Fire brigades and army units that deal with explosive, toxic or radioactive finds need to look, measure and take samples before a person goes near. They need a remote-controlled tracked robot with an arm and a gripper. A small machine builder makes it to order for one unit at a time, so customers expect to repair it themselves and to fit their own instruments.

The robot drives through ordinary doorways and up stairs. It is hosed down after use. Anyone standing beside it must be able to stop it by hand, and it must then stay where it is, even on a slope.

It carries the customer's own equipment:
- a chemical detector, about 400 × 75 × 140 mm, 2 kg
- a dose meter, 132 × 60 × 27 mm, 0.3 kg
- a thermal camera, 0.42 kg, which comes off without tools
- swabs and a sample cup

The builder works in machined metal and sheet. It has no steel moulds or press tools, and one fitter assembles each robot with hand tools.

| Need | Target or limit |
|---|---|
| Yearly volume | 25 |
| Width | at most 650 mm |
| Length over the tracks | at most 1,100 mm |
| Mass with all equipment | at most 100 kg |
| Speed on the flat | at least 4.5 km/h |
| Stairs | 30°, risers of 180 mm |
| Payload at full reach, with detector and thermal camera aboard | 1.5 kg |
| Working space | from the floor to 1,000 mm up, at least 500 mm ahead of the tracks |
| Grip | objects up to 120 mm, at least 120 N at each jaw |
| Running time | 2 h at 300 W average, 24 V system |
| Environment | IP67, -20 to 60 °C |

## Design

**1. What the stairs ask**

I size the drives for the full 100 kg.
- Climbing 30° takes 100 × 9.81 × sin 30° = 490 N.
- Risers of 180 mm at 30° put the stair edges 360 mm apart. A ground contact of at least 720 mm always rests on two edges, so the wheelbase is 728 mm.
- Lifting the nose takes about half the weight, 490 N.

**2. One belt a side, with a nose that lifts**

The wheels are 228 mm across. With belt and cleats their axles stand 134 mm up, below a 180 mm riser, so neither plain wheels nor a fixed track would climb the first step. Separate flippers with their own 94 mm belts would make the robot about 780 mm wide.

Instead, each belt runs round a rear sprocket, a middle wheel and an idler on a swing arm. At 60° the idler's axle is 490 mm up. I place the arm's pivot so that the belt's path hardly changes. The distances from the idler to the other two axles add up to 1,008 mm when level and 997 mm at 60°. Springs take up the difference with about 6 mm of idler travel.

Each sprocket has a pitch radius of 116 mm. A 30 N m gear motor on each gives 2 × 30 / 0.116 = 517 N, and 120 rpm gives 5.2 km/h.

**3. Keeping the belt on, and changing it**

Two springs press each idler out with about 580 N, against a rated belt pull of 259 N. The idler slides on two hardened 12 mm rods. A draw bolt ends its travel both ways. Run out, it draws the idler back by 28 mm, which gives 56 mm of slack for changing a belt.

**4. Lifting the nose without breaking teeth**

Both arms sit on one 30 mm cross shaft, since stairs need them together. Two separate drives would add a motor, a worm set and a servo board. The shaft runs in only two bearings. The gear hangs on it, and a torque arm in a rubber bush holds it, so there is no third bearing to line up. A clutch slips at about 320 N m when an idler takes a blow. The bush then carries 320 / 0.255 = 1.3 kN, against a rating of 1.5 kN.

**5. A hull with six seats in line**

Milling the hull from solid would start with about 110 kg of aluminium. A welded one would need its rounded nose formed from sheet, and long seams that must stay watertight. I cast it in A356 with 6 mm walls, which needs a pattern but no steel mould, and mill the seats afterwards. Ribs feed the thick bosses during casting. Housings slide in from outside on O-rings, so a track drive comes out as one unit.

**6. An arm that folds past itself**

The arm has a turret, shoulder, elbow, wrist and roll. Links in one plane would meet when folded, so upper arm, forearm and wrist stand side by side. The price is twist in the upper arm. Lengths of 546, 419 and about 298 mm reach 1,260 mm from the shoulder.

Each link is two 6 mm plates with end walls and thin covers. The fitter builds a joint on one open plate, then closes it.

**7. Holding a pose without power**

Planetary gears alone would need their brakes to hold the arm all the time. A single-start worm with a lead angle of 4.8° resists being driven back, and motor brakes stop creep under vibration. The roll axis has spur gears and relies on its brake. I count on 40% efficiency. Loads marked * are estimates from link masses.

| Axis | Needs, N m | Motor × ratio × efficiency | Rated |
|---|---|---|---|
| Swing arms | 202 (490 N × 0.412 m) | 15 × 40 × 0.4 = 240 | 240 |
| Turret, arm out on a 30° slope | 69* | 7 × 24 × 0.4 = 67 | 60 |
| Shoulder, arm level | 138* | 15 × 36 × 0.4 = 216 | 180 |
| Elbow | 55* | 7 × 24 × 0.4 = 67 | 60 |
| Wrist | 11* | 2.8 × 30 × 0.4 = 34 | 25 |
| Roll, 1.5 kg held 150 mm off axis | 2 | 8 × 48/36 = 10.7 (spur gears) | 10 |

**8. Jaws that stay parallel**

Scissor jaws would squeeze a bottle out. Four-bar fingers with 73 mm links keep the jaws parallel and open to 2 × 73 × sin 74° = 140 mm. One worm between two wheels drives both fingers. Rated torque gives 22 / (2 × 0.073) = 150 N a jaw when nearly closed, and more when open.

**9. Nothing loose to catch**

The joint wiring runs inside. Supply and signal leads pass through the hollow joint shafts and plug into a servo board near each motor, so a link can be unplugged and changed. Only the leads to the instruments and their interface box lie outside.

The battery holds 25.6 V × 30 Ah = 768 Wh, enough for 2.5 h at 300 W. The stop button opens both main contactors, and the motor brakes fall.

**Making 25 a year**
- Sheet covers, lid, belly plate, swab bracket, wheels and gaskets: laser-cut. Only the belly plate and the bracket are bent.
- Upper arm and forearm plates: laser-cut with stock, then bores, pockets and dowel seats milled in one set-up, so the gear centres hold.
- Housings: turned, with spigot and bearing seat in one chucking.
- Cross shaft, drive axles and tension rods: stainless 420, hardened and ground. Hollow joint shafts: stainless 303, turned.
- Cradle, swab holder and worm hoods: sintered in PA12, with no mould.
- Bought: belts, worms and worm wheels, motors, bearings, seals, battery, cameras.

**Assembly and service**
1. Fit panes, cameras and lamps in the hull, then the turret and its gear.
2. Close the belly with the swing gear standing on it. Push the cross shaft through and fit its housings.
3. Fit track drives, wheels, swing arms and belts.
4. Fit battery and boards, plug the battery in last, then close the lid.
5. Build upper arm and forearm each on one plate, and the wrist on its front wall. Join them, add the gripper, and plug in the leads before closing the last covers.
6. Zero the encoders, test for leaks, and strap on the instruments.

**Check against the brief**

| Target | Verdict |
|---|---|
| 25 a year | no steel moulds needed; fitting hours per robot not shown yet |
| Width 650 mm | met: 591 mm over nuts and screw heads |
| Length 1,100 mm | met: 996 mm |
| Mass 100 kg | met on paper: 75 kg is the aim, and the pieces add up to about 84 kg |
| 4.5 km/h | met: 5.2 km/h |
| Stairs | to be tested: 517 N of pull before belt losses, against 490 N at 100 kg and 412 N at 84 kg; also grip and tipping. Belt losses and centre of mass to be worked out first |
| 1.5 kg at full reach | met by estimate at shoulder and wrist; elbow to be tested, as it needs 55 of its 60 N m; turret short on a 30° slope |
| Working space | met: about 800 mm ahead at the floor, 650 mm at 1,000 mm up |
| Grip | met: 140 mm, 150 N |
| 2 h at 300 W | met when new and warm: 2.5 h by capacity. Likely missed at -20 °C, as 2 h takes 78% of it: needs a heated or larger battery; cold running to be tested |
| IP67, -20 to 60 °C | to be tested, also with a hose, which IP67 doesn't cover; heat in the closed hull to be calculated |
| Stop and hold on a slope | to be tested; each track brake must hold 490 × 0.116 / 2 = 28 N m at its sprocket, and needs a rating to match |
| Instruments; camera off without tools | met: straps, and a dovetail with a ring pin |

Still open before release:
- The turret needs a stronger motor for a 30° slope. Until then, the operator draws the arm in before turning it.
- The elbow has little margin. I must weigh what it carries, and fit a stronger motor if that exceeds the estimate.
- At the 240 N m peak, the shoulder's sealed-side bearing carries about 3.1 kN, slightly above the usual static rating for its size. The servo must cap the torque at the rated 180 N m.
- Jaw force rises about 3.6-fold at full opening, so the gripper's servo must limit current there.
- The arm joints have no end stops made for the purpose. The encoders guard the ranges and the cables. Fixed stops have to be added.
- The tension rods see up to about 580 MPa by estimate, hence the hardening; their fatigue life isn't worked out yet. Belt preload falls to about 430 N with the arms at 60°. Reversing at rated pull draws the idler in with about 480 N there, so the springs must be stronger.
- In the wrist's end walls, some thread holes end about 0.2 mm from a screw hole. The lowest screws must move up.

design.py (build123d, millimetres) builds the pieces and their assembly, and ends with product, the parts list, where each made piece names the folder of its shop programs. Part 1 of 6:

FILE: design.py
"""Tracked reconnaissance and bomb disposal robot with swing-arm tracks, a five-axis arm and a parallel gripper.

The robot faces -x. Side frames have X along the link, Y across it and Z toward the robot's left.
Each worm drive has a frame of its own: Z is the joint's axis, the worm lies at +Y and its motor toward +X.
"""
import functools
import math
from contextlib import contextmanager
from types import SimpleNamespace

from build123d import *


# ---------------------------------------------------------------- running gear
AXLE_Z = 134
LUG_PITCH, SPROCKET_TEETH = 26, 28
WHEELBASE = LUG_PITCH * SPROCKET_TEETH
REAR_X, PIVOT_X, MIDDLE_X = 340, 24, -108
IDLER_X = REAR_X - WHEELBASE
TRACK_Y, TRACK_W, BELT_T, TOOTH_HOLE, TOOTH_W, TOOTH_H = 245, 94, 4, (8, 11), 7, 5.5
LUG_T, LUG_HEIGHTS, LUG_TENONS, LUG_SCREWS = 8, (17, 22), [(-28, -22), (-10, 10), (22, 42)], [(-16, 0), (16, 0)]  # from inboard to outboard
TENON_PROUD, CLEAT_FLOOR, CLEAT_BAR, CLEAT_KEYHOLE = 0.5, 2, (16, 3), 3.5
WHEEL_R, WHEEL_T, SPOKES = 113.9, 10, 10
CLEAT_W, CLEAT_H = 32, AXLE_Z - WHEEL_R - BELT_T
HUB_D, HUB_SPIGOT, HUB_PCD, HUB_OUT = 88, 50, 66, 16
WHEEL_BEARING, WHEEL_WASHER, IDLER_SPIGOT = (17, 40, 17.5), (23, 3), (14, 11)  # 3203
STAR_PCD, STAR_BORE, STAR_T, STAR_BOSS, STAR_BOSS_D, STAR_SPIGOT = 62, 20, 6, 26, 30, 36
AXLE_BEARING, AXLE_BEARING_Y = (25, 42, 9), (182, 216)  # 6905
AXLE_SPIGOT, AXLE_FLANGE, AXLE_PCD = 74, 96, 85
TRACK_MOTOR_Y, TRACK_MOTOR_PCD, TRACK_MOTOR_SHAFT = 176, 62, 18
PIVOT_BEARING, PIVOT_BEARING_Y = (30, 47, 9), 205  # 6906
PIVOT_SPIGOT, PIVOT_FLANGE, PIVOT_PCD = 54, 80, 68
STUB_SPIGOT, STUB_FLANGE, STUB_PCD = 30, 68, 54
SEAT_Y, SEAT_T, HOUSING_END = 192, 8, 234  # spot faces on the hull, flanges on them, outer ends of the housings
SWING_Y, SWING_T, SWING_H, SWING_L = 280, 10, 86, 304  # inner face, thickness, height, length ahead of the pivot
SWING_FLANGE, SWING_FLANGE_END = (20, 4.5), -26  # depth and thickness of the channel's flanges
SWING_BOSS, SWING_HUB_D, SWING_PCD, SWING_PIN_Y, SWING_END, STAY_X = 58, 84, 70, 261, 278, -64
SWING_HUB_T = 14  # the rim of the hub's flange takes the whole tip of the draw bolt
SWING_DRIVE_Y, CHEEK_T, SLEEVE_BEARING, SWING_KEY, SWING_KEY_Z, SWING_RING = -122, 10, (45, 58, 7), (8, 7, 80), -7, (42, 64)  # 6809
CLUTCH = SimpleNamespace(d=100, t=6, seat=50, hub=66, key=(8, 7, 28), key_z=3, spring=(51, 5), free=7.8, fitted=6.1, nut=(70, 11), pitch=1.5)  # slips at about 320 N m
TORQUE_AT, TORQUE_BLOCK, TORQUE_SCREWS, CHEEK_LIFT = (250, -50), (60, 28, 46), [(-23, 0), (23, 0)], 1
TORQUE_BUSH = SimpleNamespace(bolt=10, sleeve=20, d=32, long=32)  # its rubber bears 2 MPa when the clutch slips
ROD_D, ROD_GAP, ROD_Y = 12, 54, 270
ROD_SEAT, ROD_SCREW = 15, 16  # a rod's depth in the carrier, and the length of its screw
ROD_BLOCK, ROD_BLOCK_X = (34, 76, 20), (-287, -168)
ROD_BLOCK_SCREWS = [(x, y) for x in (-8, 8) for y in (-15, 15)]
CARRIER, SPRING_BAR_T, SPRING_BAR_X = (20, 72, 16), 10, 22
TENSION_IN, DRAW_BOLT, BOLT_HEAD, LOCK_NUT_T = 6, 80, 5.3, 4  # the draw bolt pulls the idler back to change a belt
SPRING_D, SPRING_WIRE, SPRING_COILS, SPRING_FREE = 20, 3, 12, 100  # 580 N on each idler, over twice the rated pull of the belt
SPRING_L = PIVOT_X - SWING_L - IDLER_X - SPRING_BAR_X - SPRING_BAR_T

# ---------------------------------------------------------------- hull
NOSE_X, TAIL_X, HALF_W, DATUM_Y = -243, 396, 194.2, 193.5  # a band along each side is milled flat
BELLY_Z, WAIST_Z, BROW_Z, DECK_Z = 60, 106, 165, 224  # the casting parts at the waist
HULL_WALL, DECK_T, RIM_W, RIM_T, BELLY_RIM_T, DRAFT = 6, 8, 15, 12, 7, 1
RAMP_X, RAMP_ANGLE, RAMP_L, BELLY_T, BELLY_R = -170, 31, 80, 4, 6
NOSE_CORNER, TAIL_CORNER = 55, 8
CLAMP_LUGS, CLAMP_LUG_W, CLAMP_LUG_Z = [(-45, 160), (315, 152)], 16, (66, 76)  # they bolt the casting to the mill's fixture
FEED_RIBS, FEED_RIB_W = {REAR_X: 174, PIVOT_X: 174, MIDDLE_X: 154}, 24  # a rib feeds each boss of the casting, and grows thicker up to this y under the deck
LID_T, GASKET_T, COVER_GASKET_T, SQUEEZE, LID_LAP = 3, 1, 1.5, 0.2, 15
LID_Z, COVER_GAP = DECK_Z + GASKET_T * (1 - SQUEEZE) + LID_T, COVER_GASKET_T * (1 - SQUEEZE)
LID_CORNERS, LID_NOTCH = [(-138, 122, 25), (-62, 188, 25), (338, 188, 45)], 66
LID_SCREWS = [(x, s * y) for s in (1, -1) for x, y in [(-70, 14), (-119, 70), (-131, 98), (-124, 123), (-74, 168), (-56, 180), *[(-22 + 60 * k, 181) for k in range(6)], (320, 170), (331, 110), (331, 37)]]
BELLY_SCREWS = [(-140 + 65 * k, s * 185) for k in range(9) for s in (1, -1)] + [(TAIL_X - 9, y) for y in (-130, -65, 0, 65, 130)]
RAMP_SCREWS = [(-72, y) for y in (-130, -65, 0, 65, 130)] + [(-28, y) for y in (-183, 183)]
WINDOW_Z, BEZEL, BEZEL_BEVEL, PANE_PLAY = 135, [(104, 23), (86, -24)], 1.2, 1
NOSE_CAMERA_D, NOSE_LAMP_D, NOSE_LAMP_Y = 24, 20, 62
STOP_AT, START_AT, SOCKET_AT, ANTENNA_AT, CHARGER_AT = (47, 152), (-9, 153), (47, 112), (361, 172), (-174, 82)
CHARGER, CHARGER_SCREWS = (28, 3, 16), [(x, y) for x in (-10, 10) for y in (-10, 10)]  # flange, its thickness, the hole
INTERFACE_AT, INTERFACE, INTERFACE_SCREWS = (225, -30), (115, 86, 50), [(x, y) for x in (-45, 45) for y in (-28, 28)]
CRADLE_AT, CUP_X, CRADLE_T, CRADLE_SCREWS, CRADLE_STRAP_X = (36, -130), 214, 12, [(x, y) for x in (20, 150) for y in (-26, 26)], 84
CUP_H, CUP_D, CUP_SCREWS, CUP_RING, CUP_RING_PCD = 77, 67, [(0, -16), (0, 16)], (52, 3), 59.5
BATTERY_AT, BATTERY, BATTERY_PAD, POST_D, POST_L, TRAY_T = (209, 35), (174, 252, 100), (140, 15, 6), 12, 104, 3
POLES, POLE, POLE_PLUG = {"plus": (30, 80), "minus": (-12, 80)}, (14, 14), (22, 26, 14, 36)  # y and z on the battery's front; the plug's head and barrel
POSTS = [(x * (BATTERY[0] - POST_D) / 2, y * (BATTERY[1] - POST_D) / 2) for x in (-1, 1) for y in (-1, 1)]
COMPUTER_AT, COMPUTER_SCREWS = (0, 70), [(x, y) for x in (-40, 40) for y in (-35, 35)]  # on the tray
POWER_BOARD_AT, TRAY_BOARDS = (0, -82), [(-43, -14), (43, -14)]
SERVO_AT, SERVO_SCREWS = [(80, -25), (80, 75)], [(-18, -36), (18, 36)]  # on the belly
CONTACTOR_AT, FUSE_AT, MINUS_AT, FOOT_SCREWS = [(10, 148), (10, 88)], (80, 148), (-18, -36), [(-14, 0), (14, 0)]
RESISTOR_AT, RESISTOR, RESISTOR_SCREWS = (-100, 20), (98, 48, 26), [(x, y) for x in (-29, 29) for y in (-18, 18)]  # the belly cools it
JOINT_BOARD, POWER_BOARD, STANDOFF_L = (84, 42), (150, 80), 12
BOARD_T = {JOINT_BOARD: 1.6, POWER_BOARD: 2.4}  # the thicker one bears the push on its fuses
BOARD_HOLES = {JOINT_BOARD: (62, 34), POWER_BOARD: (138, 72)}
PLUG_H = {"XT60": 4, "XT30": 20, "VH": 17, "XH": 10, "XA": 10, "SPOX": 10, "PH": 8, "GH": 8}  # where the lead leaves a mated plug
SOCKET_H = 12
JOINT_PLUGS = {"in": (-38.3, 9, "XT30"), "out": (38.3, 9, "XT30"), "link in": (-38.3, -6, "GH"), "link out": (38.3, -6, "GH"), "payload": (-18.5, 16.5, "GH"),
               "motor": (6, 15.7, "VH"), "brake": (23.4, 17.4, "PH"), "Hall": (-20.5, -16.6, "PH"), "angle": (-6.5, -16.6, "PH")}  # the middles of the sockets, and their series
POWER_PLUGS = {"battery": (-58.4, -3.4, "XT60"), "drive": (-58.4, 20, "XT60"), "charger": (-21.5, 2.3, "XT30"), "arm": (9.5, 31.3, "XT30"), "hull": (9.5, 19.3, "XT30"), "resistor": (9.5, 7.3, "XT30"), "arm link": (28, 33, "GH"),
               "hull link": (28, 21, "GH"), "video": (46, 33, "XH"), "start": (-47, -18, "VH"), "stop": (-57, -34, "XA"), "coil 1": (-43, -34, "XH"), "coil 2": (-29, -34, "XH"),
               "computer": (-9, -34, "XH"), "lamps": (8.5, -34, "XH"), "cameras": (18, -34, "XH"), "payload": (30, -34, "SPOX"), "tracks": (46, -34, "XH")}
INTERFACE_LEADS, BOOT_L = [(22, 34), (2, 27)], 14  # y and z on the box's front

# ---------------------------------------------------------------- worm drives
LARGE = SimpleNamespace(
    name="Large", module=2.5, worm=30, thread=44, collar=20, journal=(15, 35, 11), block_x=36, block_t=14, block_up=22, block_down=48, block_screws=(3, -43), block_dowel=(6, 10), dowel_y=-15,
    stub=12, stub_key=(4, 4, 12), coupling=(30, 35), hub_l=11, spider_bore=10, grub=(4, 6), face=97, bracket_t=10, bracket_screws=(6, -12), half=39, screw=5, motor=42, pilot=28, motor_pcd=35, motor_screw=4, out=22, peg=(4, 22),
    shaft=30, bore=16, wheel_w=24, hub=(44, 25), key=(8, 7, 40), key_z=11, near=(30, 42, 7), far=(25, 42, 9), spigot=47, cap=64, cap_pcd=56, ring=46, window=(12, 22), window_z=-27.5, window_at=180,
    gap=18, flange=(58, 6), flange_pcd=48, flange_screws=8, flange_screw=5, dowel=(6, 12), register=26, shim=(30, 42), worm_shim=(25, 35))
SMALL = SimpleNamespace(
    name="Small", module=1.5, worm=18, thread=26, collar=13, journal=(10, 26, 8), block_x=22, block_t=11, block_up=17, block_down=17, block_screws=(8, -8), block_dowel=(4, 8), dowel_y=-2,
    stub=8, stub_key=(2, 2, 10), coupling=(20, 30), hub_l=10, spider_bore=7, grub=(3, 4), face=73, bracket_t=8, bracket_screws=(9, -9), half=31, screw=4, motor=32, pilot=19, motor_pcd=26, motor_screw=3, out=19, peg=(3, 16.5),
    shaft=20, bore=12.5, wheel_w=14, hub=(30, 17), key=(4, 4, 28), key_z=9, near=(20, 32, 7), far=(17, 30, 7), spigot=37, cap=54, cap_pcd=46, ring=34, window=(9, 19), window_z=-21, window_at=270,
    gap=28, flange=(42, 5), flange_pcd=32, flange_screws=6, flange_screw=4, dowel=(3, 10), register=18, shim=(20, 28), worm_shim=(19, 26))
SWING_TEETH, SHOULDER_TEETH, ELBOW_TEETH, WRIST_TEETH = 40, 36, 24, 30
BACKLASH, SPUR_BACKLASH, RING_W, RING_GAP, CAP_T, DOWEL_OUT, DOWEL_SEAT, MOTOR_KEY_L = 0.16, 0.08, 8, 0.5, 3, 3, 3.3, 14
SEAL_W, ARM_SEAL_W, SEAL_LAND = 7, 4, 5  # in the hull, in the arm; an arm seal runs on a land so much larger than the bearing's seat
END_PLAY, WORM_PLAY, SHIM, WORM_SHIM = 0.05, 0.04, 1, 0.5  # along a joint's shaft and along a worm; each is set by its shims, which are picked to suit
KEYWAY = {8: (4, 3.3), 6: (3.5, 2.8), 5: (3, 2.3), 4: (2.5, 1.8), 2: (1.2, 1)}  # DIN 6885: depth in shaft and hub
CIRCLIP = {30: (28.6, 1.5), 25: (23.9, 1.2), 20: (19, 1.2)}  # DIN 471: groove, thickness

# ---------------------------------------------------------------- arm
PLATE_T, COVER_T, WALL_T, POCKET = 6, 1.5, 8, 3
TURRET_X, TURRET_GEAR_Z, TURRET_BEARING_Z, TURRET_GEAR_ANGLE = -142, 163, 240, 70
BASE_D, BASE_T, BASE_PCD, BASE_SPIGOT, BASE_PLAY, BASE_NECK, BASE_TOP = 120, 6, 104, 88, 0.15, 68, 255
BASE_CHEEK_PCD, BASE_CHEEK_ANGLES, SEAL_CAP, SEAL_CAP_SCREWS_Z = 78, (-25, 40, 140, 205), (54, 8, 1.5), 250.5  # the cap's bore, depth and lip
COLUMN_COLLAR, COLLAR_T, HEAD_Z, FOOT_T = 58, 13, 270, 12
HEAD_SCREWS, FOOT_SINK, TURRET_DOWEL = [(x, y) for x in (-36, 36) for y in (-17, 39)], 6, (6, 24)
SHOULDER_Z, HEAD_W, HEAD_FACES, HEAD_ROOM = 340, 92, (-49, 34), 60
HEAD_CROWN, HEAD_SLOPE_Y, HEAD_SLOPE = 4, -44, 26.5
TURRET_COVER_SCREWS = [(x, 8) for x in (-36, -18, 0, 18, 36)] + [(s * 36, 32) for s in (1, -1)] + [(36 * math.cos(a), 56 + 36 * math.sin(a)) for a in (k * math.pi / 4 for k in range(5))]
UPPER_ANGLE, FORE_ANGLE = 60.6, 142.8
UPPER_ENDS, UPPER_FRONT, UPPER_REAR, UPPER_BULGE, UPPER_STEP, UPPER_CROWN = (-59, 606), 86, -20.5, -48.5, 52, 6
ELBOW = (546, 18)
UPPER_PITCH = 28.5
FRONT_ROW = [-54 + UPPER_PITCH * k for k in range(24)]
REAR_ROW, BULGE_ROW = FRONT_ROW[4:], [-54 + 25.5 * k for k in range(5)]
FOOT_WALL_SCREWS, HEAD_WALL_SCREWS, STEP_WALL_SCREWS, STEP_WALL_TOP, STEP_LEDGE = (65, 12, -34), (66, 0), (-14, -34), -6, 12
UPPER_BOARDS, FORE_BOARD, WRIST_BOARD = (248, 352), 160, (98, 45)
UPPER_CLIPS, FORE_CLIP, CLIP_Z, CLIP_EYE, CLIP_BORE, CLIP_T = (162, 438), 245, 13, (10, 5.5), 8.6, 1.2  # they hold the trunk between a board and a joint
FORE_ENDS, FORE_HALF, FORE_CROWN, FORE_WALL_SCREWS = (-62, 461), 43.5, 5, (-25, 25)
WRIST = (419, 14.5)
FORE_ROW = [-57.75 + 24.5 * k for k in range(22)]
ACCESS_D, ACCESS_PCD, ACCESS_COVER, FORE_SOCKET_X = 58, 68, 76, 212
STRAP_X, STRAP_W, STRAP_T = [(FORE_ROW[k] + FORE_ROW[k + 1]) / 2 for k in (6, 9)], 16, 1.2
DETECTOR_H, FORE_SKIN = 58, FORE_HALF + COVER_GAP + COVER_T
WRIST_ENDS, WRIST_LOW, WRIST_HIGH, WRIST_HALF = (-26, 150), -26.5, 70.5, 36
WRIST_ROW, WRIST_END_SCREWS = [-23 + 170 / 7 * k for k in range(8)], (-17, 22, 58)
ROLL_Y, BULKHEAD_X, BULKHEAD_T, BULKHEAD_SCREWS, BULKHEAD_WAY, BULKHEAD_WAYS = 44, 43, 10, (59, -12), 14, [(26, 19), (-26, 19)]
ROLL_FRONT, ROLL_REAR, ROLL_BORE, ROLL_RING = (25, 37, 7), (20, 32, 7), 16, (32, 46)  # 6805 and 6804
ROLL_MODULE, ROLL_TEETH, PINION_TEETH, ROLL_GEAR_Z, ROLL_GEAR_W, ROLL_MOTOR_OUT = 1, 48, 36, -37, 8, 24
PINION_Y = ROLL_Y - ROLL_MODULE * (ROLL_TEETH + PINION_TEETH) / 2
NECK_Z, NECK, NECK_BORE, NECK_PCD, NECK_SCREW_Z = 32, (63, 52, 40), 44, 36, 32
MOUNT_T, MOUNT_X, MOUNT_Y, MOUNT_SCREWS = 12, (-18, 58), (-24, 40), [(x, y) for x in (-5, 40) for y in (-17, 33)]
DOVETAIL, DOVETAIL_Y, SHOE_PLAY, SHOE_STOP_X, SHOE_SCREWS = (36, 8, 60), 8, 0.1, -14, [(x, y) for x in (-3, 45) for y in (1, 15)]  # width, depth and angle
PLUNGER_AT, PLUNGER_D, PLUNGER_REACH, PLUNGER_STROKE, CAMERA_SOCKET_AT = (10, 7.5), 4, 21, 7, (21, -8)
SHOE_NOTCH, SHOE_FLAT_Y = (14, 12, 3.5), 22  # a flat in the shoe's flank, on which the ring pin's hole starts square
TUBE, TUBE_WALL, TUBE_ENDS, TUBE_Y, TUBE_SCREWS = 75, 3, (-50, 172), 1, [(-10, -11), (-10, 13)]

# ---------------------------------------------------------------- gripper; its frame lies between the two driven finger shafts
CASE_FRONT, CASE_REAR, CASE_HALF, CASE_NOSE, CASE_SIDE, CASE_T, CASE_ROOM_X = -24, 53, 73, 30, 30, 5, -15
CASE_SCREWS = [(-19.5, 0)] + [(x, s * y) for s in (1, -1) for x, y in ((47, 67), (47, 14), (8, 67))]
FINGER_Y, GUIDE, LINK_L, LINK_W, LINK_T, LINK_Z, FINGER_ANGLE = 19, (24, 20), 73, 13, 6, 36, 46
LINK_BUSH, SQUARE_PLAY, FINGER_RING, FINGER_RING_SEAT, FINGER_ENCODER, FINGER_ENCODER_Z = (6, 8), 0.03, (7.5, 1.5), (10.4, 2.1), 15, -21
FINGER_LEAD = SimpleNamespace(long=0.8, angle=20, crest=1)  # the slope, to ISO 3601-2, on which an O-ring goes onto a finger shaft, and the radius at its top
CLAMP_END, CLAMP_X, CLAMP_SLIT, CLIP_PLAY, CASE_PLUGS = -11, -7, 0.8, 0.4, [(12, 0), (27, 0)]
FINGER_SHAFT, FINGER_SQUARE, FINGER_HUBS, FINGER_HUB_T, FINGER_SPIGOT = 8, 6, {"drive": (34, 27), "guide": (27, 21)}, 2.5, 12
GRIP = SimpleNamespace(module=1.25, worm=13, thread=16, collar=9.5, thrust=(5, 15, 4), rear_thrust=(10, 24, 4), bush=(5, 8, 8), stub=6, stub_key=None, teeth=20, wheel_w=10, face=23, wall=4,
                       motor=22, motor_pcd=17, out=17, sleeve=26, sleeve_pcd=35)
FORK_IN, FORK_ROOT, FORK_R, JAW_L, JAW_W, JAW_T, JAW_HEEL, SERRATION = 29, -14, 7, 122, 62, 6.5, 28, 2.5
BARREL_L, BARREL_D, BARREL_BORE, BARREL_PCD, LENS_RING_PCD = 29, 52, 35, 27, 44
CASE_WAY, CAMERA_WAY, LAMP_WAY = (6.5, 14), 9, 8  # bushed, they pass plugs of 10 x 4.5, 6.3 x 4.2 and 3.8 x 4.2
LAMP_SCREWS = [(x, y) for x in (-10, 10) for y in (-9, 9)]
SWAB_TILT, SWAB_DROP, SWAB_PCD, SWAB_DOME, SWAB_NOZZLE = 20, 27, 50, 21, 45

# ---------------------------------------------------------------- bought parts
TRACK_MOTOR, READ_HEAD, READ_SCREWS, BUSH_L = (72, 160), (22, 8, 16), [(-7, 0), (7, 0)], 25
SOCKET, PLUG_L, METER, MAST_H, TENSION_BOLT = (30, 30, 24), 48, (132, 60, 27), 109, 35
BEARINGS = {WHEEL_BEARING: (3203, 96), SLEEVE_BEARING: (6809, 40), AXLE_BEARING: (6905, 42), PIVOT_BEARING: (6906, 48), LARGE.near: (6806, 26), LARGE.journal: (7202, 45), SMALL.near: (6804, 18), SMALL.far: (6903, 17),
            SMALL.journal: (7000, 19), ROLL_FRONT: (6805, 22)}  # number, grams

# ---------------------------------------------------------------- fasteners
PITCH = {2: 0.4, 2.5: 0.45, 3: 0.5, 4: 0.7, 5: 0.8, 6: 1, 8: 1.25, 10: 1.5, 12: 1.75}
CLEAR = {2: 2.4, 2.5: 2.9, 3: 3.4, 4: 4.5, 5: 5.5, 6: 6.6, 8: 9, 10: 11}
CAP_HEAD = {2: 3.8, 3: 5.5, 4: 7, 5: 8.5, 6: 10}
CLINCH_HOLE, LEAD_IN, FIT, PRESS, DOWEL_PLAY = 4.2, 0.5, 0.04, 0.01, 0.05
EDGE_BREAK = 0.3  # on cut edges that a hand meets
CORD, CORD_GROOVE, CORD_Z = 2, (3, 2.7), -4.2  # O-rings to ISO 3601: the groove is so much smaller than its bore, so wide, and so far under the flange
SEAL_LEAD = (2, 30)  # length and angle of the slope on which an O-ring enters its bore

UP, DOWN = (Align.CENTER, Align.CENTER, Align.MIN), (Align.CENTER, Align.CENTER, Align.MAX)


# ================================================================ features
def polar(r, degrees):
    return r * math.cos(math.radians(degrees)), r * math.sin(math.radians(degrees))


def circle_of(pcd, count, start=0, at=(0, 0)):
    return [(at[0] + x, at[1] + y) for x, y in (polar(pcd / 2, start + 360 * k / count) for k in range(count))]


def moved(spots, at):
    return [(x + at[0], y + at[1]) for x, y in spots]


def mirrored(corners):
    """The corners on +Y, then the same on -Y."""
    return [*corners, *[(c[0], -c[1], *c[2:]) for c in reversed(corners)]]


def outline(*corners, plane=Plane.XY):
    """A sketch through corners (x, y), or (x, y, radius)."""
    with BuildSketch() as sketch:
        with BuildLine():
            Polyline(*[c[:2] for c in corners], close=True)
        make_face()
        for x, y, radius in (c for c in corners if len(c) > 2):
            fillet(sketch.vertices().sort_by_distance((x, y))[0], radius)
    face = sketch.face()
    return plane * Sketch([face if face.normal_at().Z > 0 else -face])


def turned(*corners, edge=LEAD_IN):
    """The half section through corners (diameter, z). Square outside corners get a lead-in chamfer; a third number gives a corner its own."""
    points = [Vector(c[0] / 2, c[1]) for c in corners]
    hand = sum(a.cross(b).Z for a, b in zip(points, points[1:] + points[:1]))
    section = []
    for k, (corner, here) in enumerate(zip(corners, points)):
        come, go = here - points[k - 1], points[(k + 1) % len(points)] - here
        size = corner[2] if len(corner) > 2 else edge if min(come.length, go.length) >= 3 * edge else 0
        if size and here.X > 0 and come.cross(go).Z * hand > 0 and abs(come.dot(go)) < 1e-6:
            section += [here - come.normalized() * size, here + go.normalized() * size]
        else:
            section.append(here)
    return outline(*[(p.X, p.Y) for p in section], plane=Plane.XZ)


def top(z):
    return Plane.XY.offset(z)


def bottom(z):
    """Looks down; a spot's y is reversed in it."""
    return Plane((0, 0, z), x_dir=(1, 0, 0), z_dir=(0, 0, -1))


def facing(origin, normal, x_dir):
    return Plane(origin, x_dir=x_dir, z_dir=normal)


def sink(plane, spots, *steps):
    """Cuts a hole of the section (diameter, depth), ... at each spot of the plane."""
    tool = Solid.revolve(outline((0, 0), *[(d / 2, -z) for d, z in steps], *([(0, -steps[-1][1])] if steps[-1][0] else []), plane=Plane.XZ).face(), 360, Axis.Z)
    add([tool.moved(plane.location * Pos(*spot)) for spot in spots], mode=Mode.SUBTRACT)


def drill(plane, spots, d, depth):
    sink(plane, spots, (d, 0), (d, depth))


def seat(plane, spots, d, depth):
    """A bore that something fits into, with its lead-in."""
    sink(plane, spots, (d + 2 * LEAD_IN, 0), (d, LEAD_IN), (d, depth))


def cord_seat(plane, spots, d, depth):
    """A bore that an O-ring enters."""
    long, angle = SEAL_LEAD
    sink(plane, spots, (round(d + 2 * long * math.tan(math.radians(angle)), 2), 0), (d, long), (d, depth))


def tap(plane, spots, m, grip):
    """Blind threads for screws that go in by grip, with room for the tap and the drill's point."""
    thread, core = grip + 1.6 * PITCH[m], m - PITCH[m]
    sink(plane, spots, (m, 0), (m, thread), (core, thread), (core, thread + 1.6 * PITCH[m]), (0, thread + 1.6 * PITCH[m] + 0.3 * core))


def dowel_hole(plane, spots, d, depth):
    """Blind and reamed; the drill goes on below the reamer."""
    pilot = round(d - 0.2, 1)
    sink(plane, spots, (d + 0.6, 0), (d, 0.3), (d, depth), (pilot, depth), (pilot, depth + 0.5), (0, depth + 0.5 + 0.3 * pilot))


def countersink(plane, spots, m, depth):
    """For ISO 10642 heads."""
    sink(plane, spots, (2.24 * m, 0), (CLEAR[m], (2.24 * m - CLEAR[m]) / 2), (CLEAR[m], depth))


def counterbore(plane, spots, m, head, depth):
    sink(plane, spots, (CAP_HEAD[m] + 1, 0), (CAP_HEAD[m] + 1, head), (CLEAR[m], head), (CLEAR[m], depth))


def shaft_keyway(shaft, key, z, side=1):
    """On the +X side of a shaft along Z, or on the other."""
    with BuildSketch(facing((side * (shaft / 2 - KEYWAY[key[0]][0]), 0, z), (side, 0, 0), (0, 0, 1))) as slot:
        SlotOverall(key[2], key[0])
    extrude(slot.sketch, amount=key[1], mode=Mode.SUBTRACT)


def hub_keyway(shaft, key, z0, z1):
    with Locations((0, 0, z0)):
        Box(shaft / 2 + KEYWAY[key[0]][1], key[0], z1 - z0, align=(Align.MIN, Align.CENTER, Align.MIN), mode=Mode.SUBTRACT)


def circlip_groove(shaft, z):
    """Corners of a groove below z, for a section that runs up the shaft."""
    groove, t = CIRCLIP[shaft]
    return [(shaft, z - t - 0.1, 0), (groove, z - t - 0.1), (groove, z), (shaft, z, 0)]


def cord_groove(bore, play, flange_z):
    """Corners of an O-ring's groove in a spigot, for a section that runs up to the flange."""
    low, high = (flange_z + CORD_Z + s * CORD_GROOVE[1] / 2 for s in (-1, 1))
    return [(bore - play, low, 0), (bore - CORD_GROOVE[0], low), (bore - CORD_GROOVE[0], high), (bore - play, high, 0), (bore - play, flange_z)]


def seal_land(bearing, z):
    """Corners of the slope that opens a seal's lips, beyond a bearing that ends at z."""
    return [(bearing[0], z + 0.3), (bearing[0] + 2, z + 0.3), (bearing[0] + SEAL_LAND, z + 3.3)]


def arm_seal(bearing):
    return bearing[0] + SEAL_LAND, bearing[1], ARM_SEAL_W


def beside_ring(ring, angle=-90):
    """The place of a read head that looks at an encoder ring of that diameter from that side."""
    return Rot(0, 0, angle + 90) * Pos(0, -ring / 2 - RING_GAP - READ_HEAD[1] / 2)


def spots_in(frame, spots):
    return [tuple((frame * Pos(*spot)).position)[:2] for spot in spots]


def from_below(spots):
    return [(x, -y) for x, y in spots]


def tight(bearing):
    """A bearing's sizes, with its outside as that of a K7 seat."""
    return bearing[0], bearing[1] - PRESS, bearing[2]


def board_holes(size, at=(0, 0)):
    return moved([(x * BOARD_HOLES[size][0] / 2, y * BOARD_HOLES[size][1] / 2) for x in (-1, 1) for y in (-1, 1)], at)


def wheel_radius(drive, teeth):
    return drive.module * teeth / 2


def worm_lead(drive):
    return math.pi * drive.module


def centres(drive, teeth):
    return wheel_radius(drive, teeth) + drive.worm / 2


def involute_gear(module, teeth, radius, backlash):
    """The outline of a 20 degree gear of that pitch radius, with a tooth on +X."""
    base, root, tip = radius * math.cos(math.radians(20)), radius - 1.25 * module, radius + module
    involute = lambda r: math.tan(math.acos(base / r)) - math.acos(base / r)
    half = lambda r: math.degrees(math.pi / 2 / teeth - backlash / 2 / radius + involute(radius) - involute(max(r, base)))
    foot = max(root, base)
    with BuildSketch() as gear:
        with BuildLine():
            for k in range(teeth):
                at = lambda r, side, k=k: polar(r, 360 * k / teeth + side * half(r))
                for side in (-1, 1):
                    ThreePointArc(at(foot, side), at(radius, side), at(tip, side))
                    if foot > root:
                        Line(at(root, side), at(foot, side))
                RadiusArc(at(tip, -1), at(tip, 1), -tip)
                RadiusArc(at(root, 1), at(root, -1, k + 1), -root)
        make_face()
    return gear.sketch


def worm_flank(drive, teeth, z, radius, side):
    """The angle up to which the worm, at +Y, sweeps a gap of its wheel at that height and radius."""
    m, pitch, far, swept = drive.module, wheel_radius(drive, teeth), centres(drive, teeth), []
    for k in range(41):
        y = radius - (radius - far + math.sqrt((drive.worm / 2 + 1.25 * m)**2 - z**2)) * k / 40
        half = math.pi * m / 4 + BACKLASH / 2 - (math.hypot(far - y, z) - drive.worm / 2) * math.tan(math.radians(20))
        x = side * half - m / 2 * math.atan2(z, far - y)
        swept += [math.asin(meets / radius) - (meets - x) / pitch for meets in (s * math.sqrt(max(0, radius**2 - y**2)) for s in (1, -1))]
    return 90 - math.degrees(max(swept) if side > 0 else min(swept))


def worm_teeth(drive, teeth, phase=0):
    """The throated rim of a worm wheel about z = 0, which touches its worm along lines; a tooth lies at that angle from +X."""
    m, far, half = drive.module, centres(drive, teeth), drive.wheel_w / 2
    throat, outside = drive.worm / 2 - m, wheel_radius(drive, teeth) + 1.2 * m
    lip = math.sqrt(throat**2 - (far - outside)**2)
    with BuildPart() as gap:
        for z in (half * k / 2.9 for k in range(-3, 4)):
            root = far - math.sqrt((drive.worm / 2 + 1.25 * m)**2 - z**2)
            radii = [root + (outside + 0.2 - root) * k / 8 for k in range(9)]
            flanks = [[polar(r, worm_flank(drive, teeth, z, r, side)) for r in radii] for side in (1, -1)]
            with BuildSketch(top(z)):
                with BuildLine():
                    for flank in flanks:
                        Spline(*flank)
                    Line(flanks[0][0], flanks[1][0])
                    RadiusArc(flanks[0][-1], flanks[1][-1], -radii[-1])
                make_face()
        loft()
    with BuildPart() as sector:  # from the middle of one tooth to that of the next
        with BuildSketch(Plane.XZ):
            with BuildLine():
                Polyline((outside, lip), (outside, half), (0, half), (0, -half), (outside, -half), (outside, -lip))
                ThreePointArc((outside, -lip), (far - throat, 0), (outside, lip))
            make_face()
        revolve(axis=Axis.Z, revolution_arc=360 / teeth)
        add(Rot(0, 0, 180 / teeth - 90) * gap.solid(), mode=Mode.SUBTRACT)
    skin = sector.faces() - sector.faces().filter_by(GeomType.PLANE).sort_by(Axis.Z)[1:-1]  # less the two faces that meet its neighbours
    return Solid(Shell([Rot(0, 0, phase + 360 * k / teeth) * face for k in range(teeth) for face in skin])).clean()


def worm_groove(drive):
    """Cuts the right-hand thread of a worm along Z; a groove lies on +X at z = 0."""
    lead, slope = worm_lead(drive), math.tan(math.radians(20))
    corners = [(drive.worm / 2 + h, s * (lead / 4 + h * slope)) for h, s in ((-1.25 * drive.module, -1), (1.2 * drive.module, -1), (1.2 * drive.module, 1), (-1.25 * drive.module, 1))]
    turn = Solid.sweep(outline(*corners, plane=Plane.XZ).face(), Wire([Edge.make_helix(lead, lead, drive.worm / 2)]), is_frenet=True)
    count = math.ceil(drive.thread / 2 / lead + 0.5)
    for k in range(-count, count):
        add(Pos(0, 0, k * lead) * turn, mode=Mode.SUBTRACT, clean=False)


# ================================================================ hull
def hull_plan(z, inset, droop=0.0):
    """The hull's outline at height z; droop runs from 0 at the brow to 1 at the deck, where the nose has rolled back."""
    lean = abs(z - WAIST_Z) * math.tan(math.radians(DRAFT)) + inset
    nose, tail, half = NOSE_X + lean + 33 * droop, TAIL_X - lean, HALF_W - lean
    along, across = NOSE_CORNER - inset + 115 * droop, NOSE_CORNER - inset + 110 * droop
    corner = TAIL_CORNER - inset + 2 * bool(inset)
    edges = [Edge.make_line((nose, half - across, z), (nose, across - half, z)), Edge.make_line((tail, corner - half, z), (tail, half - corner, z))]
    for s in (1, -1):
        edges += [Edge.make_bezier((nose, s * (half - across), z), (nose, s * half, z), (nose + along, s * half, z), weights=[1, math.sqrt(0.5), 1]),
                  Edge.make_line((nose + along, s * half, z), (tail - corner, s * half, z)),
                  Edge.make_tangent_arc((tail - corner, s * half, z), (1, 0, 0), (tail, s * (half - corner), z))]
    return Wire(edges)


@functools.cache
def hull_body(inset):
    """The hull's skin, or with inset its room between the bottom rim and the deck."""
    floor, deck = BELLY_Z + BELLY_RIM_T * bool(inset), DECK_Z - DECK_T * bool(inset)
    turns = [math.radians(a) for a in range(0, 76, 15)]
    crown = [hull_plan(BROW_Z + (deck - BROW_Z) * math.sin(t) / math.sin(turns[-1]), inset, (1 - math.cos(t)) / (1 - math.cos(turns[-1]))) for t in turns]
    with BuildPart() as body:
        add(Solid.make_loft([hull_plan(z, inset) for z in (floor, WAIST_Z, BROW_Z)], ruled=True))
        add(Solid.make_loft(crown))
        split(bisect_by=RAMP.offset(-BELLY_RIM_T * bool(inset)), keep=Keep.BOTTOM)
    return body.part


RAMP = Plane((Pos(RAMP_X, 0, BELLY_Z) * Rot(0, RAMP_ANGLE, 0) * Rot(180, 0, 0)))  # the slope under the nose, looking out
NOSE = facing((NOSE_X + 2.5, 0, WINDOW_Z), Vector(-1, 0, 0).rotate(Axis.Y, DRAFT), (0, -1, 0))  # the floor of the bezel's recess
TAIL = facing((TAIL_X - 3, 0, 190), (1, 0, 0), (0, 1, 0))  # the milled land on which the rear camera's pane and the vent seal
TAIL_CAMERA_Y, TAIL_VENT_Y, TAIL_LAND, TAIL_LAND_Z, TAIL_LAND_R, TAIL_PANE = 0, -50, (-64, 21), 169, 10, 38
HULL_SEATS = [(REAR_X, AXLE_SPIGOT, AXLE_FLANGE, circle_of(AXLE_PCD, 6)), (PIVOT_X, PIVOT_SPIGOT, PIVOT_FLANGE, circle_of(PIVOT_PCD, 6)), (MIDDLE_X, STUB_SPIGOT, STUB_FLANGE, circle_of(STUB_PCD, 4, 45))]
SEAT_DEPTH, CLAMP_HOLES = 14, mirrored(CLAMP_LUGS)
BOSS_Y = SEAT_Y - SEAT_DEPTH


def outward(side, x=0, y=0):
    """A frame on an axle's line, with Z pointing away from the hull; side is -1 on the left and 1 on the right."""
    return Location(facing((x, side * y, AXLE_Z), (0, side, 0), (1, 0, 0)))


def lid_outline(inset=0):
    with BuildSketch() as lid:
        add(outline(*mirrored(LID_CORNERS)))
        if inset:
            offset(amount=-inset)
        with Locations((TURRET_X, 0)):
            Circle(LID_NOTCH + inset, mode=Mode.SUBTRACT)
        fillet(lid.vertices().filter_by(lambda v: abs(math.hypot(v.X - TURRET_X, v.Y) - LID_NOTCH - inset) < 0.01), 8)
    return lid.sketch


def bezel_outline(play=0):
    (wide, high), (narrow, low) = BEZEL
    with BuildSketch() as bezel:
        add(outline((wide, high, 4), (-wide, high, 4), (-narrow, low, 4), (narrow, low, 4)))
        if play:
            offset(amount=play)
    return bezel.sketch


def belly_opening():
    return outline(*mirrored([(NOSE_X + 22, HALF_W - RIM_W, 45), (TAIL_X - RIM_W, HALF_W - RIM_W, 10)]))


@functools.cache
def hull_room():
    """The core's shape: the room inside, less the bosses and their ribs, with the deck and belly openings."""
    with BuildPart() as room:
        add(hull_body(HULL_WALL))
        extrude(top(DECK_Z - DECK_T - 1) * lid_outline(LID_LAP), amount=DECK_T + 1)
        extrude(top(BELLY_Z) * belly_opening(), amount=WAIST_Z + 6 - BELLY_Z)
        for side in (-1, 1):
            for x, spigot, flange, screws in HULL_SEATS:
                with Locations(outward(side, x, BOSS_Y)):
                    Cylinder(flange / 2 + 2, 2 * SEAT_DEPTH, align=UP, mode=Mode.SUBTRACT)
                rib = [(HALF_W, AXLE_Z), (BOSS_Y, AXLE_Z), (BOSS_Y, AXLE_Z + flange / 2 + 4), (FEED_RIBS[x], DECK_Z - DECK_T), (HALF_W, DECK_Z - DECK_T)]
                extrude(outline(*[(side * y, z) for y, z in rib], plane=Plane.YZ.offset(x)), amount=FEED_RIB_W / 2, both=True, mode=Mode.SUBTRACT)
        with Locations((TURRET_X, 0, DECK_Z - RIM_T)):
            Cylinder(BASE_D / 2 + 2, RIM_T, align=UP, mode=Mode.SUBTRACT)
        with BuildSketch(top(CLAMP_LUG_Z[0])):
            for x, y in CLAMP_HOLES:
                SlotCenterPoint((x, math.copysign(HALF_W, y)), (x, y), CLAMP_LUG_W)
        extrude(amount=CLAMP_LUG_Z[1] - CLAMP_LUG_Z[0], mode=Mode.SUBTRACT)
        with Locations(NOSE.offset(-8)):
            Box(2 * BEZEL[0][0], 56, 12, align=UP, mode=Mode.SUBTRACT)
        with Locations((TAIL.origin.X - 8, TAIL_LAND[0], TAIL_LAND_Z)):
            Box(12, TAIL_LAND[1] - TAIL_LAND[0], DECK_Z - TAIL_LAND_Z, align=Align.MIN, mode=Mode.SUBTRACT)
    return room.part

def make_hull():
    with BuildPart() as hull:
        add(hull_body(0))
        add(hull_room(), mode=Mode.SUBTRACT)
        for side in (-1, 1):
            split(bisect_by=Plane(outward(side, 0, DATUM_Y)), keep=Keep.BOTTOM)
            for x, spigot, flange, screws in HULL_SEATS:
                face = Plane(outward(side, x, SEAT_Y))
                drill(face.offset(5), [(0, 0)], flange + 1, 5)
                cord_seat(face, [(0, 0)], spigot, SEAT_DEPTH + 1)
                tap(face, screws, 5, 8)
        cord_seat(top(DECK_Z), [(TURRET_X, 0)], BASE_SPIGOT, RIM_T)
        tap(top(DECK_Z), circle_of(BASE_PCD, 6, at=(TURRET_X, 0)), 6, 6)
        tap(top(DECK_Z), LID_SCREWS, 3, 4.2)
        tap(top(DECK_Z), moved(CHARGER_SCREWS, CHARGER_AT), 3, 8 - CHARGER[1])
        drill(top(DECK_Z), [ANTENNA_AT], 12, DECK_T + 1)
        drill(top(DECK_Z), [CHARGER_AT], CHARGER[2], DECK_T + 1)
        drill(bottom(BELLY_Z), BELLY_SCREWS, 4, BELLY_RIM_T)
        drill(bottom(BELLY_Z), [(x, y) for x, y in BELLY_SCREWS if x in dict(CLAMP_LUGS)], 4, CLAMP_LUG_Z[1] - BELLY_Z)
        drill(top(CLAMP_LUG_Z[1]), CLAMP_HOLES, CLEAR[6], CLAMP_LUG_Z[1] - CLAMP_LUG_Z[0])
        drill(RAMP, RAMP_SCREWS, 4, BELLY_RIM_T)
        extrude(NOSE * bezel_outline(PANE_PLAY), amount=4, mode=Mode.SUBTRACT)
        drill(NOSE, [(0, 0)], NOSE_CAMERA_D, 9)
        drill(NOSE, [(s * NOSE_LAMP_Y, 0) for s in (1, -1)], NOSE_LAMP_D, 9)
        with BuildSketch(top(TAIL_LAND_Z)) as land:
            with Locations((TAIL.origin.X + TAIL_LAND_R, sum(TAIL_LAND) / 2)):
                SlotCenterToCenter(TAIL_LAND[1] - TAIL_LAND[0], 2 * TAIL_LAND_R, rotation=90)
        extrude(land.sketch, amount=DECK_Z - TAIL_LAND_Z, mode=Mode.SUBTRACT)
        drill(TAIL, [(TAIL_CAMERA_Y, 0)], NOSE_CAMERA_D, 9)
        drill(TAIL, [(TAIL_VENT_Y, 0)], 12, 9)
    return hull.part


TORQUE_BLOCK_AT = (PIVOT_X + TORQUE_AT[0], SWING_DRIVE_Y - LARGE.half + TORQUE_BUSH.long / 2)
BELLY_FITTINGS = [spot for at in SERVO_AT for spot in moved(SERVO_SCREWS, at)] + [spot for at in (*CONTACTOR_AT, FUSE_AT, MINUS_AT) for spot in moved(FOOT_SCREWS, at)] + moved(RESISTOR_SCREWS, RESISTOR_AT)
BELLY_HALF, BELLY_BEND = 193, BELLY_R * math.tan(math.radians(RAMP_ANGLE / 2))


def belly_floor():
    return outline(*mirrored([(RAMP_X + BELLY_BEND, BELLY_HALF), (TAIL_X - 1, BELLY_HALF, TAIL_CORNER)]))


def belly_ramp():
    return outline(*mirrored([(-RAMP_L - 3, BELLY_HALF, 60), (-BELLY_BEND, BELLY_HALF)]))


def make_belly_plate():
    with BuildPart() as plate:
        extrude(top(BELLY_Z) * belly_floor(), amount=-BELLY_T)
        extrude(RAMP * belly_ramp(), amount=BELLY_T)
        with BuildSketch(facing((RAMP_X + BELLY_BEND, 0, BELLY_Z - BELLY_T / 2), (1, 0, 0), (0, 1, 0))):
            Rectangle(2 * BELLY_HALF, BELLY_T)
        revolve(axis=Axis((RAMP_X + BELLY_BEND, 0, BELLY_Z + BELLY_R), (0, 1, 0)), revolution_arc=RAMP_ANGLE)
        underside = [edge for face in plate.faces() if face.normal_at().Z < -0.8 for edge in face.edges()]
        chamfer([edge for edge in underside if underside.count(edge) == 1], EDGE_BREAK)
        drill(bottom(BELLY_Z - BELLY_T), from_below(BELLY_SCREWS + BELLY_FITTINGS), CLEAR[4], BELLY_T)
        drill(top(BELLY_Z), moved(POSTS, BATTERY_AT), CLEAR[5], BELLY_T)
        drill(top(BELLY_Z), moved(TORQUE_SCREWS, TORQUE_BLOCK_AT), CLEAR[6], BELLY_T)
        drill(RAMP.offset(BELLY_T), RAMP_SCREWS, CLEAR[4], BELLY_T)
    return plate.part


def make_lid():
    with BuildPart() as lid:
        extrude(lid_outline(), amount=LID_T)
        drill(top(LID_T), LID_SCREWS, CLEAR[3], LID_T)
        drill(top(LID_T), [STOP_AT, START_AT], 22.3, LID_T)  # IEC 60947-5-1 panel holes
        drill(top(LID_T), [SOCKET_AT], 16.2, LID_T)
        drill(top(LID_T), moved(INTERFACE_SCREWS, INTERFACE_AT) + moved(CRADLE_SCREWS, CRADLE_AT), CLEAR[4], LID_T)
    return lid.part


def make_lid_gasket():
    with BuildPart() as gasket:
        extrude(lid_outline(), amount=GASKET_T)
        extrude(lid_outline(LID_LAP), amount=GASKET_T, mode=Mode.SUBTRACT)
        drill(top(GASKET_T), LID_SCREWS, CLEAR[3], GASKET_T)
    return gasket.part


def make_nose_pane():
    with BuildPart() as pane:
        extrude(bezel_outline(), amount=2)
    return pane.part


def make_tail_pane():
    """Seals the rear camera in"""
    with BuildPart() as pane:
        Cylinder(TAIL_PANE / 2, 2, align=UP)
    return pane.part


def make_nose_bezel():
    with BuildPart() as bezel:
        extrude(bezel_outline(), amount=2)
        extrude(outline((35, 18, 2), (-35, 18, 2), (-22, -18, 2), (22, -18, 2)), amount=2, mode=Mode.SUBTRACT)
        for s in (1, -1):
            extrude(outline((s * 48, 12, 2), (s * 91, 14, 2), (s * 79, -15, 2), (s * 39, -15, 2)), amount=2, mode=Mode.SUBTRACT)
        chamfer(bezel.edges().group_by(Axis.Z)[-1], BEZEL_BEVEL)
    return bezel.part


def make_battery_post():
    with BuildPart() as post:
        revolve(turned((0, 0), (POST_D, 0), (POST_D, POST_L), (0, POST_L)), Axis.Z)
        for end in (bottom(0), top(POST_L)):
            tap(end, [(0, 0)], 5, 9)
    return post.part


def make_board_tray():
    with BuildPart() as tray:
        with BuildSketch():
            RectangleRounded(BATTERY[0], BATTERY[1], POST_D / 2)
        extrude(amount=TRAY_T)
        drill(top(TRAY_T), POSTS, CLEAR[5], TRAY_T)
        drill(top(TRAY_T), board_holes(POWER_BOARD, POWER_BOARD_AT) + [spot for at in TRAY_BOARDS for spot in board_holes(JOINT_BOARD, at)], CLINCH_HOLE, TRAY_T)
        countersink(bottom(0), [(x, -y) for x, y in moved(COMPUTER_SCREWS, COMPUTER_AT)], 3, TRAY_T)
    return tray.part


def board(size):
    """The bare laminate; its parts and sockets come with its making"""
    with BuildPart() as laminate:
        Box(*size, BOARD_T[size], align=UP)
        drill(top(BOARD_T[size]), board_holes(size), 3.2, BOARD_T[size])
    return laminate.part


def make_joint_board():
    return board(JOINT_BOARD)


def make_power_board():
    return board(POWER_BOARD)


# ================================================================ deck equipment
def make_cradle():
    """Holds the dose meter under a hood and a strap, and carries the sample cup."""
    with BuildPart() as cradle:
        extrude(outline(*mirrored([(0, 38, 3), (CUP_X + 42, 38, 37)])), amount=CRADLE_T)
        with Locations((0, 0, CRADLE_T)):
            Box(165, 72, 16, align=(Align.MIN, Align.CENTER, Align.MIN))
            Box(36, 72, 33, align=(Align.MIN, Align.CENTER, Align.MIN))
        chamfer(cradle.edges().group_by(Axis.Z)[-1], 2.5)
        with Locations((4, 0, CRADLE_T)):
            Box(161, 62, 28, align=(Align.MIN, Align.CENTER, Align.MIN), mode=Mode.SUBTRACT)
        with Locations((0, 0, 31)):
            Box(8, 54, 14, mode=Mode.SUBTRACT)
        with BuildSketch(Plane.XZ):
            with Locations((22, 34), (148, 20)):
                RectangleRounded(18, 6, 2)
        extrude(amount=38, both=True, mode=Mode.SUBTRACT)
        with Locations((CRADLE_STRAP_X, 0, 0)):
            Box(STRAP_W + 2, 76, 2, align=UP, mode=Mode.SUBTRACT)
        with Locations((CRADLE_STRAP_X, 0, CRADLE_T)):
            Box(STRAP_W + 6, 76, 16, align=UP, mode=Mode.SUBTRACT)
        drill(bottom(0), CRADLE_SCREWS, 5, 9)
        counterbore(bottom(0), moved(CUP_SCREWS, (CUP_X, 0)), 4, 5, CRADLE_T)
    return cradle.part


def make_sample_cup():
    with BuildPart() as cup:
        revolve(turned((0, 0), (76, 0), (76, 34), (CUP_D, 36), (CUP_D, CUP_H), (48, CUP_H), (48, 16), (0, 16)), Axis.Z)
        tap(bottom(0), CUP_SCREWS, 4, 9)
        tap(top(CUP_H), circle_of(CUP_RING_PCD, 4), 2, 5)
    return cup.part


def make_cup_ring():
    bore, t = CUP_RING
    with BuildPart() as ring:
        Cylinder(CUP_D / 2, t, align=UP)
        drill(top(t), [(0, 0)], bore, t)
        countersink(top(t), circle_of(CUP_RING_PCD, 4), 2, t)
    return ring.part


# ================================================================ tracks and wheels
def along_track(s):
    """The place s along the belt's middle from the top of the idler: on the belt's inner face, X onward and Y outward."""
    half, arc = WHEELBASE / 2, WHEELBASE / 2
    lap, s = divmod(s, WHEELBASE + arc)
    on_run = Pos(s - half, WHEEL_R) if s <= WHEELBASE else Pos(half, 0) * Rot(0, 0, -180 * (s - WHEELBASE) / arc) * Pos(0, WHEEL_R)
    return Rot(0, 0, 180 * lap) * on_run


LUGS = 3 * SPROCKET_TEETH
OUT_OF_BELT = facing((0, BELT_T, 0), (0, 1, 0), (0, 0, 1))  # X runs outboard
ACROSS_BELT = facing((0, 0, 0), (1, 0, 0), (0, 0, 1))  # X runs outboard, Y into the loop


def guide_lug(screw_heads):
    """Straddles the wheels; its three tenons pass through the belt, and the middle one backs the tooth holes."""
    gap, (low, high) = WHEEL_T / 2 + 0.3, LUG_HEIGHTS
    tenons = [(x, y) for start, end in LUG_TENONS for x, y in ((start, -1), (start, -BELT_T - TENON_PROUD), (end, -BELT_T - TENON_PROUD), (end, -1))]
    (inboard, _), *_, (outboard, _) = tenons
    with BuildPart() as lug:
        extrude(outline(*tenons[1:-1], (outboard, 0), (13, high), (9, high), (gap, 3), (gap, -1), (-gap, -1), (-gap, 3), (-9, low), (-13, low), (inboard, 0), plane=ACROSS_BELT), amount=LUG_T / 2, both=True)
        for spot in LUG_SCREWS * screw_heads:
            add(make_screw("Button", 3, 1).moved(at(OUT_OF_BELT) * Pos(*spot, -0.2)))
    return lug.part


def cleat():
    """Hollow, and clamped to belt and lug by a bar inside it; the key reaches its screws through the small holes in its crown."""
    (wide, t), sole = CLEAT_BAR, -0.5
    with BuildPart() as hollow:
        with BuildSketch():
            with BuildLine():
                ThreePointArc((-CLEAT_W / 2, 6), (0, CLEAT_H), (CLEAT_W / 2, 6))
                Polyline((CLEAT_W / 2, 6), (CLEAT_W / 2, 4), (7, sole), (-7, sole), (-CLEAT_W / 2, 4), (-CLEAT_W / 2, 6))
            make_face()
            with BuildLine():
                ThreePointArc((-12.5, 5.5), (0, CLEAT_H - 3.5), (12.5, 5.5))
                Polyline((12.5, 5.5), (wide / 2, CLEAT_FLOOR), (wide / 2, CLEAT_FLOOR + t), (-wide / 2, CLEAT_FLOOR + t), (-wide / 2, CLEAT_FLOOR), (-12.5, 5.5))
            make_face(mode=Mode.SUBTRACT)
        extrude(amount=TRACK_W / 2 - 0.1, both=True)
        drill(facing((0, CLEAT_H, 0), (0, 1, 0), (0, 0, 1)), LUG_SCREWS, CLEAT_KEYHOLE, 5)
    return hollow.part


def make_track():
    """Endless flat belt, +Z outboard, punched for the sprocket's teeth."""
    stations, bare, capped, tread = [along_track(k * LUG_PITCH) for k in range(LUGS)], guide_lug(False), guide_lug(True), cleat()
    with BuildPart() as track:
        with BuildSketch():
            SlotCenterToCenter(WHEELBASE, 2 * (WHEEL_R + BELT_T))
            SlotCenterToCenter(WHEELBASE, 2 * WHEEL_R, mode=Mode.SUBTRACT)
        extrude(amount=TRACK_W / 2, both=True)
        with Locations(*[along_track((k + 0.5) * LUG_PITCH) * Pos(0, BELT_T / 2) for k in range(LUGS)]):
            Box(TOOTH_HOLE[0], BELT_T + 2, TOOTH_HOLE[1], mode=Mode.SUBTRACT)
        add([(capped if k % 2 else bare).moved(station) for k, station in enumerate(stations)], clean=False)
        add([tread.moved(station * Pos(0, BELT_T)) for station in stations[::2]], clean=False)
    return track.part


def wheel_disc():
    """Ten spokes that fork toward the rim."""
    petal = outline(*mirrored([(47, 7, 4), (74, 15.5, 6), (102, 6, 4)]))
    fork = outline((82, 0, 3.5), (103, 15, 3.5), (103, -15, 3.5))
    with BuildSketch() as disc:
        Circle(WHEEL_R)
        with PolarLocations(0, SPOKES, 180 / SPOKES):
            add(petal, mode=Mode.SUBTRACT)
        with PolarLocations(0, SPOKES):
            add(fork, mode=Mode.SUBTRACT)
    return disc.sketch


def make_road_wheel():
    with BuildPart() as wheel:
        extrude(wheel_disc(), amount=WHEEL_T / 2, both=True)
        seat(top(WHEEL_T / 2), [(0, 0)], HUB_SPIGOT, WHEEL_T)
        drill(top(WHEEL_T / 2), circle_of(HUB_PCD, 5), CLEAR[5], WHEEL_T)
    return wheel.part


def make_sprocket():
    with BuildPart() as wheel:
        with BuildSketch():
            add(wheel_disc())
            with PolarLocations(WHEEL_R, SPROCKET_TEETH, 180 / SPROCKET_TEETH):
                RectangleRounded(2 * TOOTH_H, TOOTH_W, 2)
        extrude(amount=WHEEL_T / 2, both=True)
        seat(top(WHEEL_T / 2), [(0, 0)], STAR_SPIGOT, WHEEL_T)
        drill(top(WHEEL_T / 2), circle_of(STAR_PCD, 5), 6, WHEEL_T)
    return wheel.part


def make_wheel_hub():
    d, outer, wide = tight(WHEEL_BEARING)
    face = WHEEL_T / 2
    with BuildPart() as hub:
        revolve(turned((outer, -face), (HUB_SPIGOT - FIT, -face), (HUB_SPIGOT - FIT, face), (HUB_D, face), (HUB_D, HUB_OUT - 4), (HUB_D - 14, HUB_OUT), (outer - 6, HUB_OUT),
                       (outer - 6, wide - face), (outer, wide - face)), Axis.Z)
        drill(top(HUB_OUT), circle_of(HUB_PCD, 5), 5, HUB_OUT - face)
    return hub.part


def make_hub_disc():
    with BuildPart() as disc:
        with BuildSketch():
            Circle(HUB_D / 2)
            Circle(WHEEL_WASHER[0] / 2 + 1.5, mode=Mode.SUBTRACT)
        extrude(amount=4)
        countersink(top(4), circle_of(HUB_PCD, 5), 5, 4)
    return disc.part


WHEEL_JOURNAL, WHEEL_SEAT = (0.2 - WHEEL_T / 2, WHEEL_BEARING[2] - WHEEL_T / 2), ROD_Y - CARRIER[2] / 2 - TRACK_Y  # from the wheel's middle toward what carries it


def make_idler_pin():
    (start, shoulder), d, (spigot, long) = WHEEL_JOURNAL, WHEEL_BEARING[0] + PRESS, IDLER_SPIGOT
    end = WHEEL_SEAT + long - 0.5
    with BuildPart() as pin:
        revolve(turned((0, start), (d, start), (d, shoulder), (WHEEL_WASHER[0], shoulder), (WHEEL_WASHER[0], WHEEL_SEAT), (spigot, WHEEL_SEAT), (spigot, end), (0, end)), Axis.Z)
        tap(top(end), [(0, 0)], 6, 10.5)
        tap(bottom(start), [(0, 0)], 6, 9)
    return pin.part


def make_stub_axle():
    """Carries the middle wheel; z = 0 is the spot face on the hull."""
    d, (end, shoulder) = WHEEL_BEARING[0] + PRESS, (TRACK_Y - SEAT_Y - z for z in WHEEL_JOURNAL)
    with BuildPart() as stub:
        revolve(turned((0, -10), (STUB_SPIGOT - FIT, -10), *cord_groove(STUB_SPIGOT, FIT, 0), (STUB_FLANGE, 0), (STUB_FLANGE, SEAT_T), (30, SEAT_T), (WHEEL_WASHER[0], shoulder), (d, shoulder), (d, end), (0, end)), Axis.Z)
        tap(top(end), [(0, 0)], 6, 9)
        drill(top(SEAT_T), HULL_SEATS[2][3], CLEAR[5], SEAT_T)
    return stub.part


def make_axle_housing():
    """Bearings and seal of a drive axle, with the gear motor on its inner end; z counts from the robot's middle."""
    outer, stop = tight(AXLE_BEARING)[1], AXLE_BEARING_Y[1] + AXLE_BEARING[2]
    with BuildPart() as housing:
        revolve(turned((outer, TRACK_MOTOR_Y), (AXLE_SPIGOT - FIT, TRACK_MOTOR_Y), *cord_groove(AXLE_SPIGOT, FIT, SEAT_Y), (AXLE_FLANGE, SEAT_Y), (AXLE_FLANGE, SEAT_Y + SEAT_T), (50, SEAT_Y + SEAT_T),
                       (50, HOUSING_END), (outer, HOUSING_END), (outer, HOUSING_END - SEAL_W), (outer - 5, HOUSING_END - SEAL_W), (outer - 5, stop), (outer, stop)), Axis.Z)
        drill(top(SEAT_Y + SEAT_T), HULL_SEATS[0][3], CLEAR[5], SEAT_T)
        drill(top(SEAT_Y + SEAT_T), circle_of(TRACK_MOTOR_PCD, 4, 45), CLEAR[5], SEAT_Y + SEAT_T - TRACK_MOTOR_Y)
    return housing.part


AXLE_KEY, AXLE_KEY_Y, STAR_KEY_Y, STAR_Y = (6, 6, 25), TRACK_MOTOR_Y - 12, TRACK_Y + 10, TRACK_Y - WHEEL_T / 2 + 1
STAR_END, AXLE_WASHER_T = TRACK_Y + STAR_BOSS, 4
AXLE_THREAD = (STAR_END - 1, STAR_END + AXLE_WASHER_T + 10)


def make_drive_axle():
    """Hardened, and ground for its bearings, its hub and its seal, which a slope leads on."""
    d, inner, outer = AXLE_BEARING[0], AXLE_BEARING_Y[0] + AXLE_BEARING[2], AXLE_BEARING_Y[1]
    end, hub = TRACK_MOTOR_Y - 26, STAR_Y
    with BuildPart() as axle:
        revolve(turned((0, end), (TRACK_MOTOR_SHAFT, end), (TRACK_MOTOR_SHAFT, AXLE_BEARING_Y[0] - 1), (d, AXLE_BEARING_Y[0] - 1), (d, inner), (d + 4, inner), (d + 4, outer), (d, outer), (d, hub - 2.5), (d - 2.5, hub),
                       (STAR_BORE - FIT, hub), (STAR_BORE - FIT, AXLE_THREAD[0] - 2), (8, AXLE_THREAD[0] - 2), (8, AXLE_THREAD[0] + 1), (10, AXLE_THREAD[0] + 1, 0), (10, AXLE_THREAD[1], 1), (0, AXLE_THREAD[1])), Axis.Z)
        shaft_keyway(TRACK_MOTOR_SHAFT, AXLE_KEY, AXLE_KEY_Y)
        shaft_keyway(STAR_BORE, AXLE_KEY, STAR_KEY_Y)
    return axle.part


def make_star_hub():
    """z = 0 lies on the sprocket's outer face."""
    with BuildPart() as hub:
        revolve(turned((STAR_BORE, 1 - WHEEL_T), (STAR_SPIGOT - FIT, 1 - WHEEL_T), (STAR_SPIGOT - FIT, 0), (STAR_SPIGOT + 2, 0, 0), (STAR_SPIGOT + 2, STAR_T, 0), (STAR_BOSS_D, STAR_T),
                       (STAR_BOSS_D, STAR_BOSS - WHEEL_T / 2), (STAR_BORE, STAR_BOSS - WHEEL_T / 2)), Axis.Z)
        with BuildSketch():
            Circle(21)
            with PolarLocations(STAR_PCD / 4, 5):
                SlotCenterToCenter(STAR_PCD / 2, 19)
            fillet(vertices().filter_by(lambda v: math.hypot(v.X, v.Y) < 22), 6.5)
            Circle(STAR_BORE / 2, mode=Mode.SUBTRACT)
        extrude(amount=STAR_T)
        countersink(top(STAR_T), circle_of(STAR_PCD, 5), 6, STAR_T)
        hub_keyway(STAR_BORE, AXLE_KEY, -WHEEL_T, STAR_BOSS)
    return hub.part
